**Kick-off: autonomous underwater vehicle for the university robotics team**

The team enters underwater contests and surveys lakes for the faculty. It needs an autonomous underwater vehicle with its own battery and computer that finds objects, picks them up and brings them back. The team builds and repairs it itself, one a year.

What it has to do:
- Work at 100 m in fresh water (IP68) at 4 to 30 °C, and lie in the sun on the bank at up to 45 °C.
- Run for an hour of ordinary work on one of the team's lithium packs: 14.8 V, 20 Ah, 90 × 200 × 46 mm, 1.75 kg.
- Move ahead, sideways and up or down, turn on the spot and hold itself level. It should make 0.5 m/s ahead.
- In one dive, take an object ahead of it by a handle of 15 mm round bar, and lift a loose object up to 40 mm across from the bottom. Either may weigh 1 kg in water.
- Come up by itself if power is lost, with one such object held.
- See ahead, and know its depth, its heading and the distance to what lies ahead.
- Carry an outside stop control that halts everything that moves, without software, and survives a 250 N slap.
- Be switched on, charged and connected without opening anything watertight.
- Fit a van bay 750 long, 600 wide and 550 mm high, weigh no more than 30 kg, stand on flat ground unaided, and take a 270 N pull on one upper side when it is hauled out.

The faculty workshop has lathes, mills, routers, saws, sheet-metal and welding benches and several kinds of 3D printer. Outside firms supply castings, mouldings, gears, laser cutting, coatings, circuit boards and catalogue parts.

## Design

**Pressure and the pack set the hull**

100 m of water is 1 MPa. The pack, the computer and the power electronics must stay dry. I could give the pack its own housing, but eight thrusters at 17 A draw 136 A, and the pack's leads would then carry it through the water. One cylinder keeps them inside.

A deck divides the cylinder, with the pack below and the boards above. The corners of the pack's cradles pass the 184 mm bore of the end flanges by 1.2 mm, so the bore is no larger than it must be. The tube is 206 mm outside, 498 long, with a 5 mm wall of 6061. Hoop stress is 1 × 206 / (2 × 5) = 21 MPa. Buckling decides: by the short-tube formula, 5 mm collapses near 7 MPa, while 3 mm would go near 2, before any ovality.

The stern lid is 12 mm thick. As a supported plate it sees 1.24 × 92² / 12² = 73 MPa, and about 107 between its ports, where 21.8 of every 32 mm is left. That is under half of yield.

For the window, a flat 24 mm disc over the 180 mm aperture would carry about 1.26 × 90² / 24² = 18 MPa of tension, which is a lot for machined acrylic. A hemisphere is strong, but would reach 123 mm ahead of the front frame, where it would knock against whatever a gripper below it takes. I choose a shallow meniscus, 24 thick, that stands 47 mm ahead. I estimate 10 MPa in it, still to be tested.

Lid and window seal on their rims, each with two 3 mm O-rings squeezed 0.65 mm. Neither depends on screw tension, and the window's ring is only hand-tight.

**An open cage is fast enough**

Taking the whole outline of 0.524 × 0.474 m with a drag coefficient of 1, 0.5 m/s costs 0.5 × 1000 × 0.25 × 0.5² = 31 N. A fairing would save some of that, but would hide everything the team repairs. So the hull lies in three 10 mm HDPE frames, joined by six 40 × 2 aluminium tubes and by HDPE rails and keels. HDPE floats, so frames, rails and keels cost no buoyancy.

It also moves with heat. Between 20 and 4 °C, 490 mm of rail shrinks 490 × 0.00015 × 16 = 1.2 mm. The rails can slide on the pins that join them to the middle frame, and the tubes stop 1 mm short of the cap floors at either end. The tongue that locates the hull at the stern has about 0.7 mm of play in its pocket, as the pocket's ends are round. In the sun the rear half of the cage grows some 0.8 mm more than the hull, which may then have to slip a little under its nylon-tipped clamp screws.

**Eight propellers, and what their jets hit**

Two upright thrusters could not hold both roll and pitch. Four can: at 40 N each they give 160 N of heave, 160 × 0.159 = 25 N·m in roll and 160 × 0.197 = 31.5 N·m in pitch, less what is lost in those that run reversed. They bolt straight to the upper rails.

Four level ones, toed in at 45° on printed seats, give surge, sway and yaw. In open water that is 4 × 40 × cos 45° = 113 N. But in every move ahead, astern or sideways two of them run reversed, and their jets strike the hull and an end frame. I estimate that 52 to 85 N remain. A toe of 10° would clear the hull, but leaves only 4 × 40 × sin 10° = 28 N sideways. I keep 45° and accept the loss.

**Two ways of picking up**

A handle ahead and a loose object on the bottom want different jaws.

The front gripper has two acetal jaws that leave an 18 mm eye when shut, so a 15 mm bar is captive. A 28 mm gear motor turns an M6 bronze screw, which pulls a 10 mm stainless rod. At the driver's current limit it gives 0.42 N·m; over 0.63 mm of effective screw radius that is about 670 N on the rod, and 90 N at the middle of the gripping faces. A 608 bearing takes the pull. The thread's 3° lead locks itself, so the jaws hold without power.

Fixed out ahead, this gripper would make the vehicle 742 mm long and take every knock first. Instead it rides on a printed carriage along the front keel. It is pulled out 190 mm by hand before a dive and locked by an index plunger. Out, the tips stand 83 mm ahead of the window.

At the stern, two printed claws swing down on a sealed servo, geared 1:1. They sweep to 2 mm above the ground line and close under the object. Their bracket and cheek reach 35 mm from the keel down to the pivots; with 6 mm less, the tips would close 8 to 11 mm up and might miss round objects under about 20 mm. With the claws shut, a round object wedges them apart on their 30° slopes, and one kilogram needs up to about 0.6 N·m, against 1.1 rated. Parked, the claws are 44 mm above the ground and rest on lugs, so a stone loads the bracket and not the servo's gears.

**Made once a year**

One vehicle a year pays for no tooling. Frames, rails and keels are routed from sheet, which asks for inside corners of 6 mm radius. The hull's round metal parts are turned from 6061, the window from acrylic, and caps and collars from acetal. The many odd brackets are powder-printed in PA12, some with pilots for tapping screws. The deck is laser-cut and bent. Thrusters, servo, gear motor, sensors, contactor and connectors are bought.

**Leads, stop and access**

The outside leads run aft, most of them held by printed combs and clips, and plug into the lid, which has twenty M10 ports. Thruster, stop, gripper, servo, sonar and USB plugs differ in pole count, so none enters a socket of another kind. The front gripper's leads follow its slide in one short loop.

The stop button's normally closed contact carries the 12 V feed of the contactor's coil and of the front gripper, and enables the servo's converter. A press or a broken lead therefore stops all ten drives. Main switch, charge socket, tether socket and relief valve sit in the lid.

The grippers and rails are built up on the bench. Then come the middle frame, tubes, end frames and caps, the upright thrusters, the front gripper and the hull from ahead. The tray is built on the lid and slides in from the stern. For service, fifteen plugs and eight M4 screws come out, three of those screws jack the lid off, and the tray follows it.

**Against the brief**

- *Size:* met. 659 long with the gripper stowed, 524 wide, 498 high over the stop button, for a bay of 750 × 600 × 550.
- *Mass:* 25 to 28 kg estimated against 30; to be weighed.
- *100 m:* met by calculation for tube and lid; window and seals to be tested under pressure. The bought wet units are rated for 200 m or more, except the potted Wi-Fi module, which is to be tested too.
- *One hour:* to be tested. It allows 20 A on average; at full thrust the pack lasts 9 minutes. At a steady 0.5 m/s the level thrusters alone would draw about 68 × (31 / 52)^1.5 = 31 A if only 52 N remain, and 15 A with 85 N. The team must say how much of the hour is spent under way, and the average be worked out from that.
- *0.5 m/s:* 52 N gives √(2 × 52 / (1000 × 0.25)) = 0.64 m/s; to be tested, as the jet loss is an estimate.
- *Moving every way, holding level:* met in layout. A kilogram in the front jaws pitches it with about 9.81 × 0.38 = 3.7 N·m, against 31.5 less the reversing loss. Trim is right with the gripper out; stowed, it floats about 11° nose up unless the thrusters hold it.
- *Objects:* an upright 15 mm bar fits the 18 mm eye, but for a level one the vehicle would have to roll on its side. For level handles the gripper's round housing must be turned a quarter in its straps before the dive, once it is pulled out: turned, the shut jaws reach 27 mm above its axis, and the front frame leaves only 25. A 40 mm object fits between the shut claws; their tips close 2 to 5 mm above flat ground, so round objects under about 10 mm may be missed; does the team need to lift anything smaller? Picking up is to be tested.
- *Rising without power:* about 1.3 kg of lift estimated against 1 kg; to be trimmed in a pool. The front jaws lock, but the stern claws rely on friction in the servo's gears, so for an object in them the need is missed. A sprung detent must hold them shut against more than the 0.6 N·m of a held object, and let go below the servo's rated 1.1. On a claw's hub, 15 mm from the pivot, that means slipping between 40 and 73 N; the catch, its spring and its wear in PA12 have to be worked out and tried.
- *Sensing:* met for depth and distance by depth sensor and sonar. The cameras see ahead in daylight only: a lake is dark at 100 m, so there the need is missed. Lamps must be added, and a way in for their lead, as all twenty ports are taken. The inertial unit's heading is to be tested: at full thrust the battery leads may shift it by up to 5°, although they run as a pair.
- *Stop, 250 N:* met for the box, where the resin behind the switch carries 250 / 284 mm² = 0.9 MPa down to the tube; a hard casting epoxy bears over 50. The bought switch has no rating for a blow and is to be tested.
- *Switching, charging, connecting:* met, all through the lid.
- *270 N pull:* the tube sees 270 × 245 / 4 over 2,160 mm³ = 8 MPa, against a yield of about 170. Bending of the frames is to be tested by hanging the vehicle up.
- *Heat and cold:* to be tested, both the hull's slip in its clamps as the cage moves and the electronics in a closed hull in the sun.
- *Standing:* met, on the lower bosses of the three frames, 340 mm apart; nothing else hangs lower.

The model that follows still lacks the claws' detent and the lamps. I hold back its release until both are in.

design.py (build123d, millimetres) builds the pieces and their assembly, and ends with product, the parts list, where each made piece names the folder of its shop programs. Part 1 of 5:

FILE: design.py
"""An autonomous underwater vehicle for 100 m: a dry hull in an open cage, eight thrusters, two grippers.

x runs to the right as seen from ahead, y aft from the front frame's face. Heights in the sizes count from the hull's axis.
"""
import math

from build123d import *


# Fasteners (ISO 4762, 7380, 10642, 4032, 4035), by thread
CLEAR = {3: 3.4, 4: 4.5, 5: 5.5, 6: 6.6, 10: 10.2}
PITCH = {3: 0.5, 4: 0.7, 5: 0.8, 6: 1, 10: 1.5, 12: 1}
CAP_HEAD = {3: 5.5, 4: 7, 5: 8.5}
BUTTON_HEAD = {3: (5.7, 1.65), 4: (7.6, 2.2), 5: (9.5, 2.75), 6: (10.5, 3.3)}
SUNK_HEAD = {3: 6.72, 4: 8.96, 6: 13.44}
KEY = {3: 2, 4: 2.5, 5: 3, 6: 4}
NUT = {3: (5.5, 2.4), 4: (7, 3.2), 6: (10, 5.2), 10: (16, 5), 12: (18, 6)}
E_CLIP, E_CLIP_T = {4: (9.3, 3.34), 6: (12.3, 5.26)}, 0.7  # DIN 6799, by groove: outside, mouth
CLINCH = {3: (4.2, 6.3, 1.5), 4: (5.4, 7.9, 2)}  # shank, body, height
TAPPING_HEAD = {2.9: (5.5, 2.4), 3.5: (6.6, 2.9)}
PILOT, PASS, PILOT_L = {2.9: 2.3, 3.5: 2.8}, {2.9: 3.2, 3.5: 3.9}, 15
LEAD_IN = 0.5

# Frames
BOSS_D = 74
CORNER_X, CORNER_Z, SIDE_X = 170, 200, 225
AXIS_Z = CORNER_Z + BOSS_D / 2
FRAME_T, BAY = 10, 255
CAGE_L = 2 * BAY + FRAME_T
FRAME_BORE = 206.6
NOTCH_W, NOTCH_REACH, NOTCH_ANGLE, NOTCH_R = 24, 128, 50, 6
FRAME_RIM = [(0, 128, 400), (92, 119, 68), (151, 191, 0), (201, 191, 0), (256, 0, 470), (201, -191, 0), (136, -191, 0), (97, -121, 66), (0, -148, 150)]  # x, z, radius
FRAME_WINDOW = [(170, 173, 0), (107, 100, 72), (137, -10, 130), (100, -98, 28), (152, -127, 40), (191, -117, 26), (215, 12, 440)]
UPPER_SEATS = [(side * x, z) for side in (-1, 1) for x, z in ((CORNER_X, CORNER_Z), (SIDE_X, 0))]
LOWER_SEATS = [(side * CORNER_X, -CORNER_Z) for side in (-1, 1)]

# Tubes, caps, collars
TUBE_D, TUBE_WALL, TUBE_BORE = 40, 2, 40.4  # the bores take a drawn tube at its largest, anodised
CAP_L, CAP_FLAT_D, CAP_CURVE, CAP_SOCKET = 26, 48, 36, 15
CAP_BLEND, COLLAR_BLEND = 5, 3
TUBE_END = CAP_SOCKET - 1  # short of the caps' floors, as the plastic rails shrink in cold water
TUBE_L = CAGE_L + 2 * TUBE_END
TUBE_SCREW_Z, TUBE_SCREW_SEAT, TUBE_SCREW_ROOM = 7, 31, 10  # a screw from below pins each foot cap to its tube, so the lower tubes tie the end frames together
WEIGHT_Y = (40, 200)  # holes underneath for the trim weights: with the gripper out it lies level in fresh water, and lifts 1.3 kg, more than its rated load, without power
TUBE_VENT_Y = 312  # right through, behind the middle sleeve: water in below, air out above
CAP_SCREW_R, CAP_SEAT, CAP_COUNTERBORE = 31, 8, 6
COLLAR_D, COLLAR_L, COLLAR_END_D, COLLAR_CURVE = 72, 24, 52, 38
SLEEVE_L, SLEEVE_FLANGE_L, SLEEVE_D, SLEEVE_END_D = 42, 12, 62, 55
COLLAR_TAP, COLLAR_SET_Z = 8, 17
WEIGHT_D, WEIGHT_L, WEIGHT_TAP = 35, 50, 12  # trim weights in the lower tubes

# Rails and keels: an M6 screw at the outer end, two pins at the middle frame
RAIL_T, RAIL_L = 12, BAY - FRAME_T
UPPER_RAIL_X, UPPER_RAIL_Z, UPPER_RAIL_W = 102, 64, 34
LOWER_RAIL_X, LOWER_RAIL_Z, LOWER_RAIL_W = 165, -144, 20  # square
LOWER_RAIL_TOP = LOWER_RAIL_Z + LOWER_RAIL_W / 2
KEEL_Z, KEEL_W = -117, 70
KEEL_UNDER = KEEL_Z - RAIL_T / 2
RAIL_TAP, PIN_D, PIN_L = 22, 5, 30
UPPER_PIN_PITCH, LOWER_PIN_PITCH, KEEL_PIN_PITCH = 20, 10, 56
PIN_DEPTH, PIN_PRESS_BORE = (PIN_L - FRAME_T) / 2 + 1, 4.95  # the pins are tight in the middle frame, and captive between the rails
RAIL_SEATS = [(side * x, z) for side in (-1, 1) for x, z in ((UPPER_RAIL_X, UPPER_RAIL_Z), (LOWER_RAIL_X, LOWER_RAIL_Z))] + [(0, KEEL_Z)]
PIN_SEATS = [seat for way in (-1, 1) for seat in (
    *[(side * UPPER_RAIL_X, UPPER_RAIL_Z + way * UPPER_PIN_PITCH / 2) for side in (-1, 1)],
    *[(side * LOWER_RAIL_X + way * LOWER_PIN_PITCH / 2, LOWER_RAIL_Z) for side in (-1, 1)],
    (way * KEEL_PIN_PITCH / 2, KEEL_Z))]

# Clamp bar behind the middle frame
BAR_L, BAR_T, BAR_TOP, BAR_BOTTOM, BAR_ARCH_D = 144, 15, 124, 96, 210
BAR_SCREWS = [(side * x, z) for side in (-1, 1) for x, z in ((27, 115), (63, 113))]
BAR_CLAMP_X, BAR_CLAMP_L = 38, 45
BAR_CLAMP_TIP = (2.5, 1.5)  # nylon tips take up the hull's play and spare its paint

# Hull
HULL_D, HULL_Y, HULL_L = 206, 6, 498
HULL_WALL = 5  # for ten bar outside
HULL_SEAT_D, HULL_SEAT_L, BOND_GAP = 198.5, 25, 0.2  # bonded laps
HULL_BORE, SPIGOT_D = 184, 183.8
RAMP_L = 12  # a cone in each flange lifts the tray from the tube's floor into the bore
SEAL_CORD, SEAL_GROOVE_W, SEAL_GROOVE_H, SEAL_LEAD_IN = 3, 4, 2.35, (0.7, 2)  # nitrile O-rings 179 x 3 and 192 x 3
BORE_SEAL_D, WINDOW_SEAL_D = 179, 192
PORT_D, PORT_L, PORT_LIP, PORT_OPENING = 210, 28, 3, 197
PORT_THREAD, PORT_PITCH, PORT_THREAD_L, PORT_RELIEF = 204, 1.5, 16, 3  # M204 x 1.5; the ring squeezes no seal and is hand-tight
PORT_RELIEF_D, PORT_RING_RELIEF_D, PORT_PILOT_D = 201.6, 204.4, 202.4
PORT_NOSE, PORT_SHOULDER, PORT_SHOULDER_T, PORT_APERTURE = 19, 1, 4, 180  # the front flange's end and its seat for the window, ahead of the frame
PORT_BORE, PORT_GROOVES = 193.4, (3.5, 9.5)  # the seals lie in the flange, so the acrylic has no notch
WINDOW_CUSHION_D, WINDOW_CUSHION_T = 192, 1  # spreads the 30 kN of 100 m over the seat
WINDOW_SEAT = PORT_SHOULDER + WINDOW_CUSHION_T
WINDOW_D, WINDOW_RISE, WINDOW_DOME_D = 201.6, 22, 196
WINDOW_RIM_D, WINDOW_RIM_T, WINDOW_BRIM_T = 193, PORT_L - PORT_LIP - WINDOW_SEAT, 5
WINDOW_T = 24  # about 10 MPa of tension at 100 m
WINDOW_ROOM_D, WINDOW_ROOM_H, WINDOW_ROOM_R = PORT_APERTURE + 2 * LEAD_IN, 10, 4  # the front bulkhead stands inside its skirt
KEEPER_T, KEEPER_W, KEEPER_TONGUE_W, KEEPER_TIP = 3, 48, 16, 99.5  # a tongue in the rear flange keeps the hull from sliding and rolling
KEEPER_SEATS = [(side * 16, -116) for side in (-1, 1)]
KEEPER_POCKET, KEEPER_POCKET_Y, KEEPER_FLOOR = (18, 4.5), CAGE_L - 0.5, 99  # the plastic cage grows aft in the sun
LID_Y, LID_D, LID_T = CAGE_L + 7, 214, 12
LID_SPIGOT_L, LID_ROOM_D, LID_GROOVES = 18, 168, (4, 11)
LID_SCREWS, LID_SCREW_R, LID_TAP = 8, 97.5, 19.2  # the screws take hold before the seals do, and draw the lid home
on_screw_circle = lambda *angles: [(LID_SCREW_R * math.cos(math.radians(angle)), LID_SCREW_R * math.sin(math.radians(angle))) for angle in angles]
LID_SEATS = on_screw_circle(*[360 * (k + 0.5) / LID_SCREWS for k in range(LID_SCREWS)])
JACK_SEATS = on_screw_circle(0, 120, 240)  # tapped M4: three of the lid's screws push it off here
DOWEL_SEAT, DOWEL_DEPTH, DOWEL_PRESS_BORE, DOWEL_BORE = (0, LID_SCREW_R), 13, 4.98, 5.2  # lid and tray go in one way only
GUARD_SEATS = on_screw_circle(42, 138, 222, 318)  # two bars behind the plugs and leads, which are the lid's handles too
GUARD_POST_L, GUARD_STUD, GUARD_SECTION = 60, 10, (15, 10)
GUARD_X, GUARD_Z = GUARD_SEATS[0]
GUARD_L = round(2 * GUARD_X) + GUARD_SECTION[0] + 2
LID_PITCH, LID_RIM_PORT = 32, 72  # twenty M10 ports: four rows, from the bottom, and one beyond each side
LID_ROWS = [[((column - 1.5) * LID_PITCH, (row - 1.5) * LID_PITCH) for column in range(4)] for row in range(4)]
GRIPPER_PORT, RELIEF_PORT, SERVO_PORT, SONAR_PORT = LID_ROWS[0]
TETHER_PORT, CHARGE_PORT, ANTENNA_PORT, STOP_PORT = LID_ROWS[3]
SWITCH_PORT, DEPTH_PORT, JAW_CAMERA_PORT, CLAW_CAMERA_PORT = (0, LID_RIM_PORT), (0, -LID_RIM_PORT), (-LID_RIM_PORT, 0), (LID_RIM_PORT, 0)
THRUSTER_PORTS = LID_ROWS[2] + LID_ROWS[1]
CODED_PORTS = {"Stop": [STOP_PORT], "Gripper": [GRIPPER_PORT], "Servo": [SERVO_PORT], "Sonar": [SONAR_PORT], "USB": [ANTENNA_PORT, JAW_CAMERA_PORT, CLAW_CAMERA_PORT]}
CODING = {"Thruster": (3, 2.4, 30), "Stop": (2, 2, 10), "Gripper": (4, 1.6, 10), "Servo": (5, 1.3, 5), "Sonar": (6, 1, 3), "USB": (8, 0.8, 2)}  # poles, pin, amps: no plug enters a socket of another kind
CONTACT_R, CONTACT_L = 3.2, 6
LID_PORTS = [port for row in LID_ROWS for port in row] + [SWITCH_PORT, DEPTH_PORT, JAW_CAMERA_PORT, CLAW_CAMERA_PORT]
GLAND_HEX, GLAND_NECK, GLAND_SHANK, GLAND_BORE = 8, 8, 20, 4.2
SOCKET_THREAD, CABLE_PLUG_D, CABLE_PLUG_SLEEVE, CABLE_PLUG_L = 12, 16, 12, 20  # M12 x 1 locking sleeve
GLAND_SEAL, GLAND_GROOVE_H = (11, 1.5), 1.15
KNOB_D, KNOB_H, KNOB_STEM, KNOB_TURN, KNOB_PEG, KNOB_PEG_R = 18, 12, (6, 8), 90, (2, 2), 5.5  # the main switch

# Cable clips on the aft faces of the middle and rear frames
CLIP_T, CLIP_W, CLIP_REACH, CLIP_MOUTH = 5, 10, 16, 0.8  # the mouth is this share of the cable
SIGNAL_D = 4
THRUSTER_LANES = {"front heave": (140, -8), "front level": (138, -19), "rear level": (134, -28)}
COMB_OUTLINE = [(111, -1, 3), (111, -35, 3), (139, -35, 2), (145, -1, 2)]
COMB_SCREWS = [(116, -7), (116, -29)]
LEAD_CLIPS = {"gripper": (-74, -122, 270), "servo": (74, -122, 270), "sonar": (90, -128, 270), "antenna": (62, 104, 320),
              "jaw camera": (-104, -136, 270), "claw camera": (104, -136, 270)}  # screw's x, z; angle to the cable
LEAD_LANES = {name: (x + CLIP_REACH * math.cos(math.radians(angle)), z + CLIP_REACH * math.sin(math.radians(angle))) for name, (x, z, angle) in LEAD_CLIPS.items()}
COMB_SEATS = [(side * x, z) for side in (-1, 1) for x, z in COMB_SCREWS]
P_CLIP_D, P_CLIP_W, P_CLIP_T, P_CLIP_BEND, P_CLIP_GAP = 8, 10, 1.2, 1, 0.2  # nylon P-clips at both ends of the loop that follows the gripper's carriage
P_CLIP_HOLE, P_CLIP_SCREW, P_CLIP_END = 4.4, 12, 17
P_CLIP_AXIS, P_CLIP_LEGS = P_CLIP_D / 2 + P_CLIP_T, 2 * P_CLIP_T + P_CLIP_GAP
FRAME_CLIP_X, FRAME_CLIP_Z = -62, -139  # level with the middle of the carriage's travel, so the loop is too short to reach the ground or a propeller

# Cable ties hold the stop button's lead on the rear frame's right bow, and the antenna's on the middle frame above its notch
TIES = [(201, 126, 15), (210, 90, 13)]  # x, z, lean
TIE_SPAN, TIE_W, TIE_T, TIE_HEAD = 36.5, 3.6, 1.2, (6.4, 4.6, 6.2)
ANTENNA_TIE_X, ANTENNA_TIE_Z, ANTENNA_TIE_H = 74.5, 102.7, 21.2

# Boxes on the top tubes
BOX_Y, BOX_L, BOX_TOP_W, BOX_FOOT_W, BOX_GAP = 398, 76, 88, 72, 1
ANTENNA_BOX_H, ANTENNA_BOX_BEVEL, STOP_BOX_H, STOP_BOX_BEVEL = 44, 4, 42, 9
BOX_BLEND = 2
BOX_ROOM, BOX_ROOF = (46, 50), 5
BOX_SCREW_X, BOX_SCREW_Y, BOX_CABLE_Z = 29, 30, 29
SADDLE_T, SADDLE_EAR_T = 4, 6
PANEL_SIZE, PANEL_T = (58, 52), 3
BUTTON_D, BUTTON_H, BUTTON_TRAVEL = 24, 15, 2
SWITCH_D, SWITCH_L, SWITCH_RIM, PLUNGER_D = 19, 19, 1.5, 10
ANTENNA_SIZE = (44, 48, 14)

# Thrusters, bought whole: along z with the flow, the inlet at 0, the pad toward +x. Windings, magnets and bushes are not drawn
DUCT_D, DUCT_BORE, DUCT_L, DUCT_OUTLET_D = 97, 78, 50, 88
DUCT_BAND, DUCT_WAIST, DUCT_WAIST_D = 14, 20, 92  # a band round the inlet, blended into the shell
PAD_X, PAD_Z, PAD_SIZE, PAD_PITCH, PAD_TAP = 51, 31, 30, 19, 7.5  # four M3 on a 19 square
POD_D, NOSE_TIP, TAIL_START, TAIL_TIP = 40, -41, 36.5, 73
ARMS, ARM_T, FOOT_W, FOOT_R, FOOT_Z, ARM_SCREW_Z, ARM_SCREW_SEAT = 4, 4, 8, 43.4, 12, 7, 45.7
BASE_HALF, STATOR_D, STATOR_TOP = 4, 32, 26
LEAD_R, LEAD_BEND, LEAD_D = 11, 20, 6  # the motor cable is potted in the base
ROTOR_Z, ROTOR_GAP, ROTOR_SHAFT_D, SHAFT_PLAY = 6, 0.5, 5, 0.06
PROPELLER_D, BLADES, BLADE_PITCH, BLADE_Z, HUB_TOP = 76, 3, 62, 23, 33.5
BLADE_ROWS = [(13, 24, 3.4), (24, 33, 2.8), (32, 36, 2.2), (39, 30, 1.8)]  # radius, chord, thickness
HEAVE_Y, VECTOR_X, VECTOR_Y, VECTOR_ANGLE = 63, 179, 135, 45  # the pads' centres, from either end of the cage; the level thrusters toe in
SEAT_T, SEAT_NOSE, SEAT_SCREW_Y, SEAT_LUG_W, SEAT_LUG_T = 4, (20, 8), 25, 14, 6  # each level thruster stands on a seat on its rail
SEAT_HEAD_ROOM = 8  # a hole through the rail clears the inner pad screw
HEAVE_X = UPPER_RAIL_X + RAIL_T / 2 + PAD_X
VECTOR_Z = LOWER_RAIL_TOP + SEAT_T + PAD_X

# Tray
TRAY_Y = -10  # the front bulkhead's face, ahead of the frame and close behind the window
RING_D, RING_BORE, RING_T, RING_EAR, EAR_BLEND = 160, 126, 8, 65, 12
REAR_RING_BORE = 134  # passes over the heat bridge
RING_BEVEL = 1.5  # ears and skids ride up the flanges' cones
RING_REACH, NOSE_REACH = HULL_BORE / 2 - 0.5, PORT_APERTURE / 2 - 0.5  # the ears end inside the flanges' bores
NOSE_L = 14  # the front ears and the nose skid reach back into the front flange's aperture
RING_SILL, SILL_FOOT, SILL_T = -58, -74, 8  # a sill carries the camera's bracket and the leak probes' arms
RING_FLAT, NOSE_BAR_Z, NOSE_BAR_T, NOSE_BLOCK_X, NOSE_BLOCK_W = -78, -83, 5, 37, 9  # the nose skid is a square bar under the front bulkhead, between two blocks
NOSE_TAB_T, NOSE_SCREW_Z = 3, -63
RING_SEATS = [(a * 64, b * 37) for b in (1, -1) for a in (-1, 1)]
SPACER_L, SPACER_STUD = 60, 6  # between lid and tray
DECK_Z, DECK_T, DECK_W, DECK_R = -22, 2, 166, 2
DECK_START, DECK_END = TRAY_Y + RING_T, LID_Y - SPACER_L - RING_T
DECK_TOP = DECK_Z + DECK_T
DECK_FLANGE, DECK_FLANGE_INSET, DECK_NOTCH = 12, 14, (100, 44)
TAB_X, TAB_W, TAB_Z, TAB_H, TAB_NECK = 72, 12, -9, 19, 8
STAY_Y, STAY_W, STAY_LUG_T = 382, 8, 6  # two struts carry the deck when the tray is held by the lid
POST_D, POST_H, BOARD_T = 4.2, 10, 1.6  # self-clinching standoffs M3 x 10
BOARD_Z = DECK_Z + POST_H
COMPUTER_Y, COMPUTER_SIZE, COMPUTER_HOLES = 112, (100, 100), (86, 86)
CONTROL_Y, CONTROL_SIZE, CONTROL_HOLES = 226, (132, 84), (122, 74)
POWER_Y, POWER_SIZE, POWER_HOLES = 326, (144, 88), (134, 78)
BOARD_HOLE, BOARD_R = 3.2, 3
ESC_Y, ESC_SIZE, ESC_PITCH, ESC_CLAMP_X = 431, (14, 34, 7), 16, 72
ESC_X = [(k - 3.5) * ESC_PITCH for k in range(8)]
BRIDGE_T, BRIDGE_WING, BRIDGE_W, BRIDGE_CORNER = 8, (156, 38), 108, 7  # leads the speed controllers' heat to the lid, on thermal paste at both ends
BRIDGE_FOOT, BRIDGE_STEP = (14, 16), (6, 3.5)  # length and depth: the foot lies between two rows of nuts
BRIDGE_SEATS = [(column * LID_PITCH, DECK_Z - 12) for column in (-1, 0, 1)]
BATTERY_Y, BATTERY_SIZE = 155, (90, 200, 46)
PLUG_BODY, PLUG_LEAD_Y = (64, 22, 22), 14  # the heavy leads leave sideways in a bight, so the plug draws aft
HEAVY_D, HEAVY_PITCH, HEAVY_X = 8, 8.2, -62  # they run as a pair, one on the other, so that their fields cancel at the compass
PLUG_SHELL, POLE_D, POLE_L, POLE_GRIP = (54, 4, 10), 6, 11, 0.04  # the sprung poles are tight in their sockets
CUSHION_SIZE, CUSHION_T, CUSHION_FITTED = (88, 20), 10, 7  # a strip over each cradle, which leaves the pack room to swell
BATTERY_TOP = DECK_Z - CUSHION_FITTED
CRADLE_T, CRADLE_L, CRADLE_SCREW_X, CRADLE_SCREW_Y = 4, 24, 58, 86
PAD_FOAM, PAD_FOAM_T, PAD_FOAM_FITTED = (8, 34), 4, 3  # strips in the cradles' corners take up a pack 3 larger or 1 smaller
CRADLE_ROOM = [size + 2 * PAD_FOAM_FITTED for size in BATTERY_SIZE[:2]]
CONTACTOR_Y, CONTACTOR_SIZE, CONTACTOR_SCREW_X, TERMINAL_L, TERMINAL_OFFSET = 380, (46, 44, 44), 30, 6, 14
FEED_Y, FEED_PITCH, FEED_Z = 325, 22, -54  # the battery leads rise through the deck here
PLUS_Z, MINUS_Z = FEED_Z - HEAVY_PITCH / 2, FEED_Z + HEAVY_PITCH / 2
SIDE_WAY_X, SIDE_WAY_Y = 62, 170  # the signal leads rise here
GROMMET, GROMMET_LIP = (25, 19, 31), 2  # hole, bore, flange
BUSHING_HOLE, BUSHING_BORE, BUSHING_HEAD, BUSHING_L = 12.7, 9.5, (14.7, 1.6), 8.7  # snap bushings guard the battery leads
BUSHING_FINGER, BUSHING_BARB, BUSHING_SLIT = (3.6, 0.8, 5), 0.45, 0.6  # the finger's width, thickness and length
CAMERA_Z, CAMERA_FOOT_Z, CAMERA_Y, CAMERA_SCREW_X = -20, -51, 20, 10
CAMERA_BRACKET_W, CAMERA_BRACKET_Z, CAMERA_LEG_T = 38, -69, 6
SHELF_Y, SHELF_T, SHELF_SIZE, SHELF_HOLES = 98, 7, (128, 48), (114, 28)  # on four posts over the computer, far back in the hull
SHELF_Z = DECK_TOP + SPACER_L
INERTIAL_SIZE, INERTIAL_SCREW_X = (40, 42, 21), 14
PROBE_Y = (14, 498.5)  # on the flanges' bores, where water from window, lid or ports passes first
PROBE_SIZE, PROBE_SCREW_X, PROBE_PAD_Z, PROBE_ARM = (68, 16), 28, -81, (8, 10, 14)  # as low as those bores allow
PROBE_Z = PROBE_PAD_Z - BOARD_T
SKID_L, SKID_FLOOR = 19, 1.2  # the tray slides on a skid under each probe
WICK_SIZE, WICK_HEAD, WICK_HEAD_FITTED, WICK_PRESS = (16, 15), (24, 3), 2.2, 0.2  # a sponge from each probe's strips to the flange's bore

BATTERY_VOLTS, THRUSTER_AMPS = 14.8, 17

# Plugs on the boards (x, y from the board's centre)
POWER_PLUGS = {"switched": (TERMINAL_OFFSET, FEED_Y - POWER_Y), "minus": (TERMINAL_OFFSET - FEED_PITCH, FEED_Y - POWER_Y), "live": (2 * FEED_PITCH, FEED_Y - POWER_Y),
               "charge": (12, -17), "main switch": (12, -30), "control": (56, -32), "computer": (-56, -32)}
WIRE_HOLES = {"switched": 5.5, "minus": 5.5, "live": 2.4}
POWER_ESC_Y, SIGNAL_Y, SIGNAL_PITCH = 33, 36, 12
SIGNAL_X = [(k - 3.5) * SIGNAL_PITCH for k in range(8)]
CONTROL_PLUGS = {"supply": (60, 22), "stop": (60, 9), "depth": (60, -4), "sonar": (60, -20), "servo": (44, -36), "inertial": (4, -36), "computer": (-20, -36),
                 "gripper": (-60, -20), "coil": (-60, -6), "rear probe": (-60, 8), "front probe": (-60, 21)}
PROBE_PLUG = (-18, 5.8)

# Main gripper: along z toward the jaws, whose pivots lie at 0
GRIP_Y, GRIP_Z, GRIP_D, GRIP_BORE, GRIP_SPIGOT_D = 125, -167, 46, 40, 39.9  # stowed under the hull; it slides out through the front frame's arch
FORK_FRONT, FORK_ROOT, FORK_GAP, FORK_T, NOSE_BEVEL = 9, -13, 16.4, 28, 2
PIVOT_X, JAW_PIN_D, JAW_BORE, JAW_T, LEVER_T, JAW_HUB_R, LEVER_BLEND = 14, 5, 5.1, 16, 5.8, 6.5, 3.5
GRIP_STROKE = 7.5
PIN_PLAY, PIN_HEAD, PIN_GROOVE_D, PIN_END, PIN_RIDGE = 0.03, (8, 1.5), 4, 2, 0.06
JAW_SWING = 2 * math.degrees(math.atan(GRIP_STROKE / 2 / PIVOT_X))
JAW_OUTLINE = [(JAW_HUB_R, 0, 0), (14, 27, 30), (6, 54, 24), (-7, 65, 4), (-PIVOT_X, 65, 1), (-PIVOT_X, 48, 1), (-5, 39, 12), (-5, 22, 14), (-JAW_HUB_R, 10, 10), (-JAW_HUB_R, 0, 0)]  # shut, the jaws leave an eye of 18
LEVER_OUTLINE = [(0, -4.2, 0), (-12, -11.2, 6), (-18, -11.2, 4), (-20.5, -5, 10), (-20.5, 8, 4), (0, 17, 0)]  # a deep web round the drive pin, clear of the rod's shoulders and the other jaw
JAW_FLUTES, JAW_FLUTE_D = (52.5, 57, 61.5), 3
ROD_D, ROD_BORE, ROD_L, ROD_TAP, TONGUE_T, TONGUE = 10, 10.1, 42, 17, 4, (-8, 5)
ROD_HEAD_D, ROD_HEAD_T = 13, 2
TONGUE_D, ROD_CONE = 8.8, 2.5  # the milled shoulders pass inside the rod's seals, and a cone spreads them
ROD_STOP = GRIP_STROKE / 2 - ROD_L + ROD_HEAD_T  # the rod's head meets the nose here when the jaws are open
SMALL_CORD, SMALL_GROOVE_W, SMALL_GROOVE_H, GRIP_SEAL_D = 2, 2.7, 1.55, 36.8
ROD_GROOVES, NOSE_SHOULDER, NOSE_GROOVE, NOSE_END = (-18, -25), -26, -39, -62
BEARING_Z, BEARING_SIZE, CIRCLIP = -59, (8, 22, 7), (23, 1.1)  # ball bearing 608; DIN 472 groove
CIRCLIP_T, CIRCLIP_LUG, CIRCLIP_BACK, CIRCLIP_HOLE, CIRCLIP_GAP = 1, 4.2, 2.5, 2, 5.1
MOUNT_D, MOUNT_BORE, MOUNT_L, MOUNT_FLOOR, MOUNT_SCREW_R, MOUNT_TAP, MOUNT_PILOT_L = 39.6, 28.5, 16, 4, 17, 10, 2
GEARBOX_D, GEARBOX_L, CAN_L, GEARBOX_BOSS_D, GEARBOX_PCD, MOTOR_SHAFT_D, MOTOR_SHAFT_L = 28, 27, 38, 16, 22, 6, 16  # 28 mm planetary gear motor
CAN_D, GEARBOX_TAP, MOTOR_FLAT, MOTOR_FLAT_L = 27.7, 5, 5.5, 12
MOTOR_Z = NOSE_END - MOUNT_L
SCREW_HUB_D, SCREW_END, SCREW_SET_Z, SCREW_SHOULDER, SCREW_TIP, CLIP_GROOVE = 13, -73, -68, -50, -31, (6, 0.75)
SCREW_RELIEF, SCREW_SOCKET = (4.6, 2), MOTOR_Z + MOTOR_SHAFT_L + 1
HOUSING_L, HOUSING_SCREW_Z, HOUSING_SCREWS, HOUSING_TAP = 146, 6, 3, 6.5
HOUSING_RELIEF_D, HOUSING_RELIEF_L, HOUSING_RAMP = 41.4, 9, 2  # the O-rings pass the screw holes unsqueezed
GRIP_PILOT_D, GRIP_PILOT_L = HOUSING_RELIEF_D - 0.1, HOUSING_RELIEF_L - 0.5
HOUSING_END = NOSE_SHOULDER - HOUSING_L
END_PLUG_T, END_PLUG_L, END_PLUG_GROOVE = 5, 19, 13
STRAP_W, STRAP_SCREW_X, STRAP_T, STRAP_EAR_T = 16, 30, 4, 6

# The gripper's carriage slides on the front keel, from the middle frame to the front one. An index plunger locks it stowed, or out for a dive
CARRIAGE_L, CARRIAGE_WALL, CARRIAGE_PLAY = 55, 4.75, 0.25
CARRIAGE_Y, CARRIAGE_W, KEEL_ABOVE = BAY - CARRIAGE_L / 2, KEEL_W + 2 * (CARRIAGE_PLAY + CARRIAGE_WALL), KEEL_Z - GRIP_Z
GRIP_TRAVEL = RAIL_L - CARRIAGE_L  # out, the jaws' tips stand 83 ahead of the window
LOCK_D, LOCK_PITCH, LOCK_THREAD, LOCK_PIN_D, LOCK_TRAVEL = 12, 1.5, 20, 6, 6  # index plunger M12 x 1.5
LOCK_HEX, LOCK_KNOB = (14, 7), (25, 24)
LOCK_X = KEEL_W / 2 + 0.5 + LOCK_THREAD
LOCK_BOSS, LOCK_NUT_X, LOCK_HOLE_D, LOCK_HOLE_DEPTH = (26, 28), 41, 6.5, 7
LEAD_ARM_X, LEAD_ARM_W, LEAD_ARM_H, LEAD_ARM_L, LEAD_PAD_W = 25, 10, 20, 112, 14  # an arm beside the housing holds both leads behind the penetrator
LEAD_LUG, LEAD_LUG_SIZE = (-47, 12), (12, 8)  # holds the camera's lead
LOOP_RISE = 28  # from the arm's clip to the top of the loop

# A camera for each gripper: along z from its back
WET_CAMERA_D, WET_CAMERA_L, WET_CAMERA_SCREW_Y, WET_CAMERA_ENTRY, EAR_T = 30, 36, 10, (10, 8), 5
JAW_CAMERA, JAW_CAMERA_TOE = (-64, 12, 42), 20  # from the carriage's centre; it passes under the front frame's arch
JAW_CAMERA_RIB, JAW_CAMERA_RIB_X = (30, 20, 14), 8
CLAW_CAMERA_Y, CLAW_CAMERA_Z, CLAW_CAMERA_DIP = 395, -146, 30
HOLDER_Y, HOLDER_FOOT, HOLDER_SCREW_X = 404, (60, 24, 6), 24
YOKE_T, YOKE_OUTLINE = 6, [(80, 0, 20), (111, -22, 4), (111, -37, 2), (58, -12, 20)]  # the holder's yoke carries four leads past the rear thrusters
YOKE_LEADS = ("gripper", "jaw camera", "sonar", "claw camera")

# Sonar, on the right front rail and clear of the carriage
SONAR_X, SONAR_BACK, SONAR_Z, SONAR_D, SONAR_L, SONAR_PITCH, SONAR_HOLE = 78, 121, -165, 47, 48, 24, CABLE_PLUG_D + 1
BRACKET_T, BRACKET_W, BRACKET_NECK, BRACKET_LEG, BRACKET_PAD = 3, 16, 12, 52, 22  # one leg on the rail's inner face, the other across the bay
BRACKET_SCREW_Y, BRACKET_X = (80, 96), LOWER_RAIL_X - LOWER_RAIL_W / 2

# Rear gripper: z aft from the servo's ears, y up
CLAW_Y, CLAW_Z, CLAW_SWING = 464, -158, 80  # the tips close 2 to 5 above the floor; parked wide open, the claws are 44 above it and their heels lie on the bracket's lugs
MODULE, TEETH, SECTOR_TEETH, BACKLASH = 2.5, 18, 7, 0.5
CLAW_X, CLAW_TOP = MODULE * TEETH / 2, KEEL_UNDER - CLAW_Z
CLAW_T, CLAW_PLANE, CLAW_PLATE_T, CLAW_SCREW = 15.6, 17, 8, (20, -24)
CLAW_L, HEEL_Y, HEEL_L = 74, 11, 48
on_heel = lambda along: tuple(Vector(along, HEEL_Y).rotate(Axis.Z, -CLAW_SWING))[:2]
CLAW_OUTLINE = [(*on_heel(0), 0), (*on_heel(HEEL_L), 30), (6, 8 - CLAW_L, 14), (-CLAW_X, -CLAW_L, 0.6), (-CLAW_X, 1.5 - CLAW_L, 0.6), (-3, 13 - CLAW_L, 10), (4, -38, 20), (-6, -12, 0), (-6, 0, 0)]
LUG_X, LUG_SEAT, LUG_SPIGOT = (44, 62), (53, 20), (10, 2)
LUG_SLOT = 1.2  # the idle claw's axle places the cheek sideways; its seats on the lugs are slots
CHEEK_Z, CHEEK_T, CHEEK_COUNTERBORE = CLAW_PLANE + CLAW_T + 4.5, 8, 3  # the cheek carries the outer ends of both axles, and bears on the keel
CLAW_BUSH, BUSH_FLANGE_T = (6.05, 8, 8, 12), 1  # flanged plain bush 6 x 8 x 8
SERVO_CASE, SERVO_OFFSET, SERVO_UP, SERVO_EARS, SERVO_HOLES = (40.4, 20, 36.7), 10.1, 10, (54.5, 2.5), (49.5, 10)  # standard servo size
HORN_D, HORN_SCREW_R = 20, 7
AXLE_D, AXLE_L, AXLE_THREAD_L, AXLE_HEAD, AXLE_BOSS_D = 6, 16, 9.5, (10, 4.5), 16  # shoulder screw ISO 7379


ON_FLOOR = (Align.CENTER, Align.CENTER, Align.MIN)
HANGING = (Align.CENTER, Align.CENTER, Align.MAX)


def rounded(corners):
    """A face through corners (x, y, radius)."""
    with BuildSketch() as face:
        Polygon(*[corner[:2] for corner in corners], align=None)
        for x, y, radius in corners:
            if radius:
                fillet(face.vertices().sort_by_distance((x, y, 0))[0], radius)
    return face.sketch


def half_section(points, blend=0):
    """The half section of a round piece through points (r, z); (r, z, radius) is reached on an arc, clockwise if positive. blend rounds the rim of its top end."""
    with BuildSketch(Plane.XZ) as face:
        with BuildLine():
            for start, end in zip(points, points[1:] + points[:1]):
                if len(end) == 3:
                    RadiusArc(start[:2], end[:2], end[2])
                else:
                    Line(start[:2], end)
        make_face()
        if blend:
            fillet(face.vertices().group_by(Axis.Y)[-1].sort_by(Axis.X)[-1], blend)
    return face.sketch


def sphere_radius(diameter, rise):
    return (diameter**2 / 4 + rise**2) / (2 * rise)


# Cage

def cap_screw_seats(seats, upright):
    return [(x, z + way * CAP_SCREW_R) if upright else (x + way * CAP_SCREW_R, z) for x, z in seats for way in (-1, 1)]


def frame_face(notch_angle):
    rim = FRAME_RIM + [(-x, z, radius) for x, z, radius in FRAME_RIM[-2:0:-1]]
    with BuildSketch() as face:
        add(rounded(rim))
        for side in (-1, 1):
            add(rounded([(side * x, z, radius) for x, z, radius in FRAME_WINDOW]), mode=Mode.SUBTRACT)
        with Locations(*UPPER_SEATS, *LOWER_SEATS):
            Circle(BOSS_D / 2)
        necks = [v for v in face.vertices() for seat in UPPER_SEATS + LOWER_SEATS if abs(math.dist((v.X, v.Y), seat) - BOSS_D / 2) < 0.01 and abs(v.Y - seat[1]) > 0.01]
        fillet(necks, NOTCH_R)
        with Locations(*UPPER_SEATS, *LOWER_SEATS):
            Circle(TUBE_BORE / 2, mode=Mode.SUBTRACT)
        Circle(FRAME_BORE / 2, mode=Mode.SUBTRACT)
        RectangleRounded(2 * NOTCH_REACH, NOTCH_W, NOTCH_R, rotation=notch_angle, mode=Mode.SUBTRACT)
        with Locations(*cap_screw_seats(UPPER_SEATS, True)):
            Circle(CLEAR[3] / 2, mode=Mode.SUBTRACT)
    return face.sketch


def end_frame(notch_angle, pilots=(), taps=()):
    with BuildPart() as frame:
        extrude(frame_face(notch_angle), FRAME_T, dir=(0, 0, 1))
        for x, z in pilots:
            with Locations((x, z)):
                Hole(PILOT[2.9] / 2)
        for x, z in taps:
            with Locations((x, z)):
                Hole(5 / 2)
        with Locations(Plane.XY.offset(FRAME_T)):
            with Locations(*cap_screw_seats(LOWER_SEATS, False)):
                Hole(3 / 2)
            with Locations(*RAIL_SEATS):
                CounterSinkHole(CLEAR[6] / 2, SUNK_HEAD[6] / 2, counter_sink_angle=90)
    return frame.part


def make_front_frame():
    return end_frame(NOTCH_ANGLE)


def make_rear_frame():
    return end_frame(-NOTCH_ANGLE, COMB_SEATS + [(-x, z) for x, z, _ in LEAD_CLIPS.values()], KEEPER_SEATS)


def make_middle_frame():
    with BuildPart() as frame:
        extrude(frame_face(NOTCH_ANGLE), FRAME_T, dir=(0, 0, 1))
        with Locations(Plane.XY.offset(FRAME_T)):
            with Locations(*PIN_SEATS):
                Hole(PIN_PRESS_BORE / 2)
            with Locations(*COMB_SEATS, LEAD_CLIPS["sonar"][:2]):
                Hole(PILOT[2.9] / 2)
            with Locations((FRAME_CLIP_X, FRAME_CLIP_Z + P_CLIP_SCREW)):
                Hole(PILOT[3.5] / 2)
            with Locations(*BAR_SCREWS):
                CounterSinkHole(CLEAR[4] / 2, SUNK_HEAD[4] / 2, counter_sink_angle=90)
    return frame.part


def tube_holes():
    return [TUBE_END + y for y in (-TUBE_SCREW_Z, *WEIGHT_Y, TUBE_VENT_Y, CAGE_L + TUBE_SCREW_Z)]


def make_tube():
    with BuildPart() as tube:
        Cylinder(TUBE_D / 2, TUBE_L, align=ON_FLOOR)
        Hole(TUBE_D / 2 - TUBE_WALL)
        with Locations(*[Plane((0, -TUBE_D / 2, z), z_dir=(0, -1, 0)) for z in tube_holes()], Plane((0, TUBE_D / 2, TUBE_END + TUBE_VENT_Y), z_dir=(0, 1, 0))):
            Hole(CLEAR[5] / 2, 2 * TUBE_WALL)
    return tube.part


def screw_notches():
    """The seats of two screws' heads are open to the rim."""
    with BuildSketch(Plane.XY.offset(CAP_SEAT)) as face:
        with PolarLocations(CAP_SCREW_R + CAP_COUNTERBORE, 2, 90):
            SlotCenterToCenter(2 * CAP_COUNTERBORE, CAP_COUNTERBORE)
    return face.sketch


def make_cap():
    bore = TUBE_BORE / 2
    with BuildPart() as cap:
        revolve(half_section([(0, CAP_SOCKET), (bore, CAP_SOCKET), (bore, LEAD_IN), (bore + LEAD_IN, 0), (BOSS_D / 2, 0), (CAP_FLAT_D / 2, CAP_L, -CAP_CURVE), (0, CAP_L)], CAP_BLEND), Axis.Z)
        extrude(screw_notches(), CAP_L, mode=Mode.SUBTRACT)
        with PolarLocations(CAP_SCREW_R, 2, 90):
            Hole(CLEAR[3] / 2)
    return cap.part


def make_foot_cap():
    with BuildPart() as cap:
        add(make_cap())
        with Locations(Plane((-BOSS_D / 2, 0, TUBE_SCREW_Z), z_dir=(-1, 0, 0))):
            CounterBoreHole(5 / 2, TUBE_SCREW_ROOM / 2, BOSS_D / 2 - TUBE_SCREW_SEAT, BOSS_D / 2)
    return cap.part


def bored(outside):
    """The half section of a collar from the points of its outside."""
    bore, length = TUBE_BORE / 2, outside[-1][1]
    return half_section([(bore + LEAD_IN, 0), *outside, (bore + LEAD_IN, length), (bore, length - LEAD_IN), (bore, LEAD_IN)], COLLAR_BLEND)


COLLAR_OUTSIDE = [(COLLAR_D / 2, 0), (COLLAR_END_D / 2, COLLAR_L, -COLLAR_CURVE)]
SLEEVE_OUTSIDE = [(COLLAR_D / 2, 0), (COLLAR_D / 2 - 2, SLEEVE_FLANGE_L, -COLLAR_CURVE), (SLEEVE_D / 2, SLEEVE_FLANGE_L + 3), (SLEEVE_END_D / 2, SLEEVE_L, -120)]


def tapped_collar(outside):
    with BuildPart() as collar:
        revolve(bored(outside), Axis.Z)
        with Locations(*[(0, way * CAP_SCREW_R) for way in (-1, 1)]):
            Cylinder(3 / 2, COLLAR_TAP + 1, align=ON_FLOOR, mode=Mode.SUBTRACT)
        with Locations(Plane((0, -COLLAR_D / 2, COLLAR_SET_Z), z_dir=(0, -1, 0))):
            Hole(4 / 2, COLLAR_D / 2)
    return collar.part


def make_collar():
    return tapped_collar(COLLAR_OUTSIDE)


def make_front_sleeve():
    return tapped_collar(SLEEVE_OUTSIDE)


def make_middle_sleeve():
    with BuildPart() as sleeve:
        revolve(bored(SLEEVE_OUTSIDE), Axis.Z)
        extrude(screw_notches(), SLEEVE_L, mode=Mode.SUBTRACT)
        with PolarLocations(CAP_SCREW_R, 2, 90):
            Hole(CLEAR[3] / 2)
    return sleeve.part


def make_trim_weight():
    with BuildPart() as weight:
        Cylinder(WEIGHT_D / 2, WEIGHT_L)
        with Locations(Plane((0, -WEIGHT_D / 2, 0), z_dir=(0, -1, 0))):
            Hole(5 / 2, WEIGHT_TAP + 2)
    return weight.part


HEAVE_HOLES = [(HEAVE_Y - FRAME_T + a * PAD_PITCH / 2, b * PAD_PITCH / 2, CLEAR[3]) for a in (-1, 1) for b in (-1, 1)]
LOCK_HOLES = [CARRIAGE_Y - travel - FRAME_T for travel in (GRIP_TRAVEL, 0)]
SEAT_RELIEFS = [(VECTOR_Y - FRAME_T, 0, SEAT_HEAD_ROOM)]
CROSS_HOLES = [y - FRAME_T for y in (*BRACKET_SCREW_Y, VECTOR_Y - SEAT_SCREW_Y, VECTOR_Y + SEAT_SCREW_Y)]
CLAW_HOLES = [(2 * BAY - CLAW_Y - CLAW_SCREW[1], side * CLAW_SCREW[0], 4) for side in (-1, 1)]
HOLDER_HOLES = [(2 * BAY - HOLDER_Y, side * HOLDER_SCREW_X, 4) for side in (-1, 1)]


def rail(width, thickness, pin_pitch, holes):
    """Along x from the end frame to the middle frame; holes are (x, y, diameter)."""
    with BuildPart() as bar:
        Box(RAIL_L, width, thickness, align=(Align.MIN, Align.CENTER, Align.CENTER))
        for x, y, diameter in holes:
            with Locations((x, y)):
                Hole(diameter / 2)
        with Locations(Plane.YZ):
            Cylinder(6 / 2, RAIL_TAP + 2, align=ON_FLOOR, mode=Mode.SUBTRACT)
        with Locations(Plane.YZ.offset(RAIL_L)):
            with GridLocations(pin_pitch, 0, 2, 1):
                Hole(PIN_D / 2, PIN_DEPTH)
    return bar.part


def make_upper_rail():
    return rail(UPPER_RAIL_W, RAIL_T, UPPER_PIN_PITCH, HEAVE_HOLES)


def make_lower_rail():
    with BuildPart() as bar:
        add(rail(LOWER_RAIL_W, LOWER_RAIL_W, LOWER_PIN_PITCH, SEAT_RELIEFS))
        with Locations(*[Plane((x, -LOWER_RAIL_W / 2, 0), z_dir=(0, -1, 0)) for x in CROSS_HOLES]):
            Hole(4 / 2)
    return bar.part


SEAT_RAIL_FACE = LOWER_RAIL_X + LOWER_RAIL_W / 2 - VECTOR_X


def make_thruster_seat():
    """Under a level thruster, whose pad's centre is the origin; x runs outboard. The plate lies on the rail, and two lugs on its outer face."""
    outer, half = SEAT_RAIL_FACE + SEAT_LUG_T, SEAT_SCREW_Y + SEAT_LUG_W / 2
    side = [(SEAT_RAIL_FACE - LOWER_RAIL_W, half, 4), (outer, half, 0), (SEAT_NOSE[0], SEAT_NOSE[1], 6)]
    with BuildPart() as seat:
        extrude(rounded(side + [(x, -y, radius) for x, y, radius in side[::-1]]), SEAT_T, dir=(0, 0, -1))
        with BuildSketch(Plane.YZ.offset(SEAT_RAIL_FACE)):
            with Locations(*[(way * SEAT_SCREW_Y, -SEAT_T) for way in (-1, 1)]):
                Rectangle(SEAT_LUG_W, LOWER_RAIL_W / 2, align=(Align.CENTER, Align.MAX))
            with Locations(*[(way * SEAT_SCREW_Y, -SEAT_T - LOWER_RAIL_W / 2) for way in (-1, 1)]):
                Circle(SEAT_LUG_W / 2)
                Circle(CLEAR[4] / 2, mode=Mode.SUBTRACT)
        extrude(amount=SEAT_LUG_T)
        with PolarLocations(PAD_PITCH / math.sqrt(2), 4, VECTOR_ANGLE - 45):
            Hole(CLEAR[3] / 2, SEAT_T)
    return seat.part


def make_front_keel():
    with BuildPart() as keel:
        add(rail(KEEL_W, RAIL_T, KEEL_PIN_PITCH, []))
        with Locations(*[Plane((x, -KEEL_W / 2, 0), z_dir=(0, -1, 0)) for x in LOCK_HOLES]):
            CounterSinkHole(LOCK_HOLE_D / 2, LOCK_HOLE_D / 2 + LEAD_IN, LOCK_HOLE_DEPTH, 90)
    return keel.part


def make_rear_keel():
    return rail(KEEL_W, RAIL_T, KEEL_PIN_PITCH, CLAW_HOLES + HOLDER_HOLES)


def make_clamp_bar():
    with BuildPart() as bar:
        with BuildSketch():
            with Locations((0, (BAR_TOP + BAR_BOTTOM) / 2)):
                RectangleRounded(BAR_L, BAR_TOP - BAR_BOTTOM, NOTCH_R)
            Circle(BAR_ARCH_D / 2, mode=Mode.SUBTRACT)
            with Locations(*BAR_SCREWS):
                Circle(4 / 2, mode=Mode.SUBTRACT)
        extrude(amount=BAR_T)
        with Locations(*[Plane((side * BAR_CLAMP_X, BAR_TOP, BAR_T / 2), z_dir=(0, 1, 0)) for side in (-1, 1)]):
            Hole(4 / 2)
    return bar.part


def keyhole(d):
    """A seat that a cable of this diameter is pressed into from +x."""
    with BuildSketch() as face:
        Circle(d / 2)
        Rectangle(CLIP_W, CLIP_MOUTH * d, align=(Align.MIN, Align.CENTER))
    return face.sketch


def make_cable_comb():
    with BuildPart() as comb:
        with BuildSketch():
            add(rounded(COMB_OUTLINE))
            with Locations(*THRUSTER_LANES.values()):
                add(keyhole(LEAD_D), mode=Mode.SUBTRACT)
            with Locations(*COMB_SCREWS):
                Circle(PASS[2.9] / 2, mode=Mode.SUBTRACT)
        extrude(amount=CLIP_T, dir=(0, 0, 1))
    return comb.part


def make_lead_clip():
    with BuildPart() as clip:
        with BuildSketch():
            with Locations((CLIP_REACH / 2, 0)):
                SlotCenterToCenter(CLIP_REACH, CLIP_W)
            with Locations((CLIP_REACH, 0)):
                add(keyhole(SIGNAL_D), mode=Mode.SUBTRACT)
            Circle(PASS[2.9] / 2, mode=Mode.SUBTRACT)
        extrude(amount=CLIP_T)
    return clip.part


def make_loop_clip():
    """Shut, on its lower leg, with the leads along y."""
    loop, bend, upper = (P_CLIP_D + P_CLIP_T) / 2, P_CLIP_BEND + P_CLIP_T / 2, P_CLIP_LEGS - P_CLIP_T / 2
    fall = math.degrees(math.asin((P_CLIP_AXIS - upper - bend) / (loop + bend)))
    knee = (loop + bend) * math.cos(math.radians(fall))
    with BuildPart() as clip:
        with BuildLine(Plane.XZ) as band:
            Line((P_CLIP_END, P_CLIP_T / 2), (0, P_CLIP_T / 2))
            CenterArc((0, P_CLIP_AXIS), loop, -90, -270 - fall)
            CenterArc((knee, upper + bend), bend, 180 - fall, 90 + fall)
            Line((knee, upper), (P_CLIP_END, upper))
        with BuildSketch(Plane((P_CLIP_END, 0, P_CLIP_T / 2), x_dir=(0, 1, 0), z_dir=(-1, 0, 0))):
            Rectangle(P_CLIP_W, P_CLIP_T)
        sweep(path=band.line)
        with Locations((P_CLIP_SCREW, 0)):
            Hole(P_CLIP_HOLE / 2)
        fillet(clip.edges().filter_by(Axis.Z).group_by(Axis.X)[-1], 0.4 * P_CLIP_W)
    return clip.part

def make_cable_tie(span, depth):
    """Round a bar whose near face is y = 0, and round the lead on its far face."""
    half = span / 2
    crown = half * math.tan(2 * math.atan(SIGNAL_D / span))
    with BuildPart() as tie:
        with BuildSketch():
            loop = rounded([(-half, 0, 0), (half, 0, 0), (half, depth, 0), (0, depth + crown, SIGNAL_D / 2), (-half, depth, 0)])
            offset(loop, TIE_T)
            add(loop, mode=Mode.SUBTRACT)
        extrude(amount=TIE_W / 2, both=True)
        with Locations((half + TIE_HEAD[0] / 2, depth / 2)):
            Box(*TIE_HEAD)
    return tie.part


# Hull: each piece about z, with z toward the hull's nearer end

def make_hull_tube():
    outer, inner, seat = HULL_D / 2, HULL_D / 2 - HULL_WALL, HULL_SEAT_D / 2
    end = [(inner, HULL_SEAT_L + 1), (seat, HULL_SEAT_L + 1), (seat, LEAD_IN), (seat + LEAD_IN, 0), (outer, 0)]
    with BuildPart() as tube:
        revolve(half_section(end + [(r, HULL_L - z) for r, z in end[::-1]]), Axis.Z)
    return tube.part


def flange_lap():
    """From the bore down the tray's ramp, and round the spigot that is bonded into the hull tube, whose end is z = 0."""
    lap = (HULL_SEAT_D - BOND_GAP) / 2
    return [(HULL_BORE / 2, RAMP_L - HULL_SEAT_L), (HULL_D / 2 - HULL_WALL, -HULL_SEAT_L), (lap - LEAD_IN, -HULL_SEAT_L), (lap, LEAD_IN - HULL_SEAT_L), (lap, 0), (HULL_D / 2, 0)]


def flange_mouth(face):
    """The 20 degree lead-in for the O-rings."""
    return [(HULL_BORE / 2 + SEAL_LEAD_IN[0], face), (HULL_BORE / 2, face - SEAL_LEAD_IN[1])]


def make_front_flange():
    face, seat, thread, bore = HULL_Y + PORT_NOSE, HULL_Y + PORT_SHOULDER, PORT_THREAD / 2, PORT_BORE / 2
    relief, run_out, floor = PORT_RELIEF_D / 2, face - PORT_THREAD_L, WINDOW_RIM_D / 2 + SEAL_GROOVE_H
    grooves = [(r, face - start - along) for start in PORT_GROOVES for r, along in ((bore, 0), (floor, 0), (floor, SEAL_GROOVE_W), (bore, SEAL_GROOVE_W))]
    with BuildPart() as flange:
        revolve(half_section([
            *flange_lap(), (HULL_D / 2, HULL_Y - 1), (relief, HULL_Y - 1), (relief, run_out), (thread, run_out), (thread, face - 1), (thread - 1, face),
            (bore + LEAD_IN, face), (bore, face - LEAD_IN), *grooves, (bore, seat), (PORT_APERTURE / 2 + LEAD_IN, seat), (PORT_APERTURE / 2, seat - LEAD_IN),
            (PORT_APERTURE / 2, seat - PORT_SHOULDER_T), (HULL_BORE / 2, seat - PORT_SHOULDER_T)]), Axis.Z)
    return flange.part


KEEPER_POCKET_Z = KEEPER_POCKET_Y + KEEPER_POCKET[1] / 2 - HULL_Y - HULL_L


def make_rear_flange():
    face = LID_Y - HULL_Y - HULL_L
    with BuildPart() as flange:
        revolve(half_section(flange_lap() + [(HULL_D / 2, face - 1), (HULL_D / 2 - 1, face)] + flange_mouth(face)), Axis.Z)
        with Locations(*[(x, y, face) for x, y in LID_SEATS]):
            Hole(4 / 2, LID_TAP + 1)
        with Locations((*DOWEL_SEAT, face)):
            Hole(DOWEL_PRESS_BORE / 2, DOWEL_DEPTH + 1)
        with BuildSketch(Plane.XZ.offset(KEEPER_FLOOR)):
            with Locations((0, KEEPER_POCKET_Z)):
                SlotOverall(*KEEPER_POCKET)
        extrude(amount=HULL_D / 2 - KEEPER_FLOOR, mode=Mode.SUBTRACT)
    return flange.part


def make_hull_keeper():
    """In the rear frame's directions, from the hull's axis."""
    plate, tongue, top, bottom = KEEPER_W / 2, KEEPER_TONGUE_W / 2, -FRAME_BORE / 2 - 1, KEEPER_SEATS[0][1] - 10
    half = [(plate, bottom, 4), (plate, top, 4), (tongue, top, 0.5), (tongue, -KEEPER_TIP, 0.5)]
    with BuildPart() as keeper:
        with BuildSketch():
            add(rounded(half + [(-x, z, radius) for x, z, radius in half[::-1]]))
            with Locations(*KEEPER_SEATS):
                Circle(CLEAR[5] / 2, mode=Mode.SUBTRACT)
        extrude(amount=KEEPER_T)
    return keeper.part


def seal_groove(start):
    """A groove in a spigot, from start below its shoulder, walked toward the shoulder."""
    floor = HULL_BORE / 2 - SEAL_GROOVE_H
    return [(SPIGOT_D / 2, -start - SEAL_GROOVE_W), (floor, -start - SEAL_GROOVE_W), (floor, -start), (SPIGOT_D / 2, -start)]


WINDOW_TOP = WINDOW_RIM_T + WINDOW_RISE
WINDOW_CROWN = WINDOW_TOP - WINDOW_T
WINDOW_CURVE = sphere_radius(WINDOW_ROOM_D, WINDOW_CROWN - WINDOW_ROOM_H)


def make_window():
    """A thick meniscus on a short skirt, whose seat is z = 0; the port ring holds its brim."""
    room, rim, brim = WINDOW_ROOM_D / 2, WINDOW_RIM_D / 2, WINDOW_RIM_T - WINDOW_BRIM_T
    with BuildPart() as window:
        revolve(half_section([
            (0, WINDOW_CROWN), (room, WINDOW_ROOM_H, WINDOW_CURVE), (room, 0), (rim - SEAL_LEAD_IN[0], 0), (rim, SEAL_LEAD_IN[1]), (rim, brim),
            (WINDOW_D / 2, brim), (WINDOW_D / 2, WINDOW_RIM_T), (WINDOW_DOME_D / 2, WINDOW_RIM_T), (0, WINDOW_TOP, -sphere_radius(WINDOW_DOME_D, WINDOW_RISE))]), Axis.Z)
        fillet(window.edges().filter_by(GeomType.CIRCLE).sort_by_distance((0, room, WINDOW_ROOM_H))[0], WINDOW_ROOM_R)
    return window.part


def make_window_cushion():
    return make_ring(WINDOW_CUSHION_D, WINDOW_ROOM_D, WINDOW_CUSHION_T)


def make_port_ring():
    outer, thread, lip, under_lip = PORT_D / 2, PORT_THREAD / 2, PORT_OPENING / 2, PORT_L - PORT_LIP
    relief, pilot, relief_end = PORT_RING_RELIEF_D / 2, PORT_PILOT_D / 2, PORT_NOSE + PORT_RELIEF
    with BuildPart() as ring:
        revolve(half_section([
            (thread, 0), (outer - LEAD_IN, 0), (outer, LEAD_IN), (outer, PORT_L - 1), (outer - 1, PORT_L), (lip + LEAD_IN, PORT_L), (lip, PORT_L - LEAD_IN), (lip, under_lip),
            (pilot, under_lip), (pilot, relief_end), (relief, relief_end), (relief, PORT_NOSE), (thread, PORT_NOSE)]), Axis.Z)
    return ring.part


def make_lid():
    rim, spigot = LID_D / 2, SPIGOT_D / 2
    grooves = [point for start in LID_GROOVES[::-1] for point in seal_groove(start)]
    with BuildPart() as lid:
        revolve(half_section([
            (0, 0), (LID_ROOM_D / 2, 0), (LID_ROOM_D / 2, -LID_SPIGOT_L), (spigot - 1, -LID_SPIGOT_L), (spigot, 1 - LID_SPIGOT_L), *grooves,
            (spigot, 0), (rim, 0), (rim, LID_T - 1), (rim - 1, LID_T), (0, LID_T)]), Axis.Z)
        with Locations(*LID_PORTS):
            Hole(CLEAR[10] / 2)
        with Locations(*LID_SEATS):
            Hole(CLEAR[4] / 2)
        with Locations(*JACK_SEATS):
            Hole(4 / 2)
        with Locations(*GUARD_SEATS):
            Hole(6 / 2)
        with Locations(DOWEL_SEAT):
            Hole(DOWEL_BORE / 2)
        with Locations(*RING_SEATS, *BRIDGE_SEATS):
            Cylinder(4 / 2, SPACER_STUD + 1.5, align=ON_FLOOR, mode=Mode.SUBTRACT)
    return lid.part


def make_guard_bar():
    with BuildPart() as bar:
        with BuildSketch(Plane.YZ):
            RectangleRounded(*GUARD_SECTION, 2)
        extrude(amount=GUARD_L / 2, both=True)
        with Locations(*[(side * GUARD_X, 0, GUARD_SECTION[1] / 2) for side in (-1, 1)]):
            Hole(CLEAR[6] / 2)
    return bar.part


def port_bolt(neck_d, neck_l, bore):
    """An M10 bulkhead bolt with a groove for its O-ring under the head."""
    with BuildPart() as bolt:
        with BuildSketch():
            RegularPolygon(NUT[10][0] / 2, 6, major_radius=False)
        extrude(amount=GLAND_HEX)
        Cylinder(neck_d / 2, GLAND_HEX + neck_l, align=ON_FLOOR)
        Cylinder(GLAND_SEAL[0] / 2 + GLAND_SEAL[1], GLAND_GROOVE_H, align=ON_FLOOR, mode=Mode.SUBTRACT)
        with Locations((0, 0, -GLAND_SHANK)):
            Cylinder(10 / 2, GLAND_SHANK + GLAND_GROOVE_H, align=ON_FLOOR)
        chamfer(bolt.edges().sort_by(Axis.Z)[0], 0.8)
        if bore:
            Hole(bore / 2)
    return bolt.part


def make_penetrator():
    return port_bolt(14, GLAND_NECK, GLAND_BORE)


def make_lid_socket(kind):
    poles, pin, _ = CODING[kind]
    with BuildPart() as socket:
        add(port_bolt(SOCKET_THREAD, GLAND_NECK, 0))
        with Locations((0, 0, GLAND_HEX + GLAND_NECK)):
            with PolarLocations(CONTACT_R, poles, 90):
                Hole(pin / 2, CONTACT_L)
    return socket.part


def make_cable_plug(kind):
    """Body, pins and locking sleeve as one piece."""
    outer, bore, (poles, pin, _) = CABLE_PLUG_D / 2, SOCKET_THREAD / 2, CODING[kind]
    with BuildPart() as plug:
        revolve(half_section([(0, GLAND_NECK + 1), (bore, GLAND_NECK + 1), (bore, 0), (outer, 0), (outer, CABLE_PLUG_SLEEVE), (bore, CABLE_PLUG_SLEEVE), (bore - 2, CABLE_PLUG_L), (0, CABLE_PLUG_L)]), Axis.Z)
        with PolarLocations(outer + 0.7, 8):
            Cylinder(1.5, CABLE_PLUG_SLEEVE, align=ON_FLOOR, mode=Mode.SUBTRACT)  # grip
        with Locations((0, 0, GLAND_NECK + 1)):
            with PolarLocations(CONTACT_R, poles, 90):
                Cylinder(pin / 2, CONTACT_L, align=HANGING)
    return plug.part


def make_capped_socket():
    return port_bolt(15.5, 22, 0)


def make_relief_valve():
    """Its sprung poppet is not drawn."""
    with BuildPart() as valve:
        add(port_bolt(15, 16, 0))
        with PolarLocations(0, 4):
            with Locations(Plane((15 / 2, 0, GLAND_HEX + 10), z_dir=(1, 0, 0))):
                Hole(2, 2.5)  # outlets
    return valve.part


def make_main_switch():
    top = GLAND_HEX + GLAND_NECK
    with BuildPart() as switch:
        add(port_bolt(15, GLAND_NECK, 0))
        with Locations((0, 0, top)):
            Hole(KNOB_STEM[0] / 2 + 0.03, KNOB_STEM[1] + 0.5)
        with Locations((KNOB_PEG_R, 0, top)):
            Cylinder(KNOB_PEG[0] / 2, KNOB_PEG[1], align=ON_FLOOR)
    return switch.part
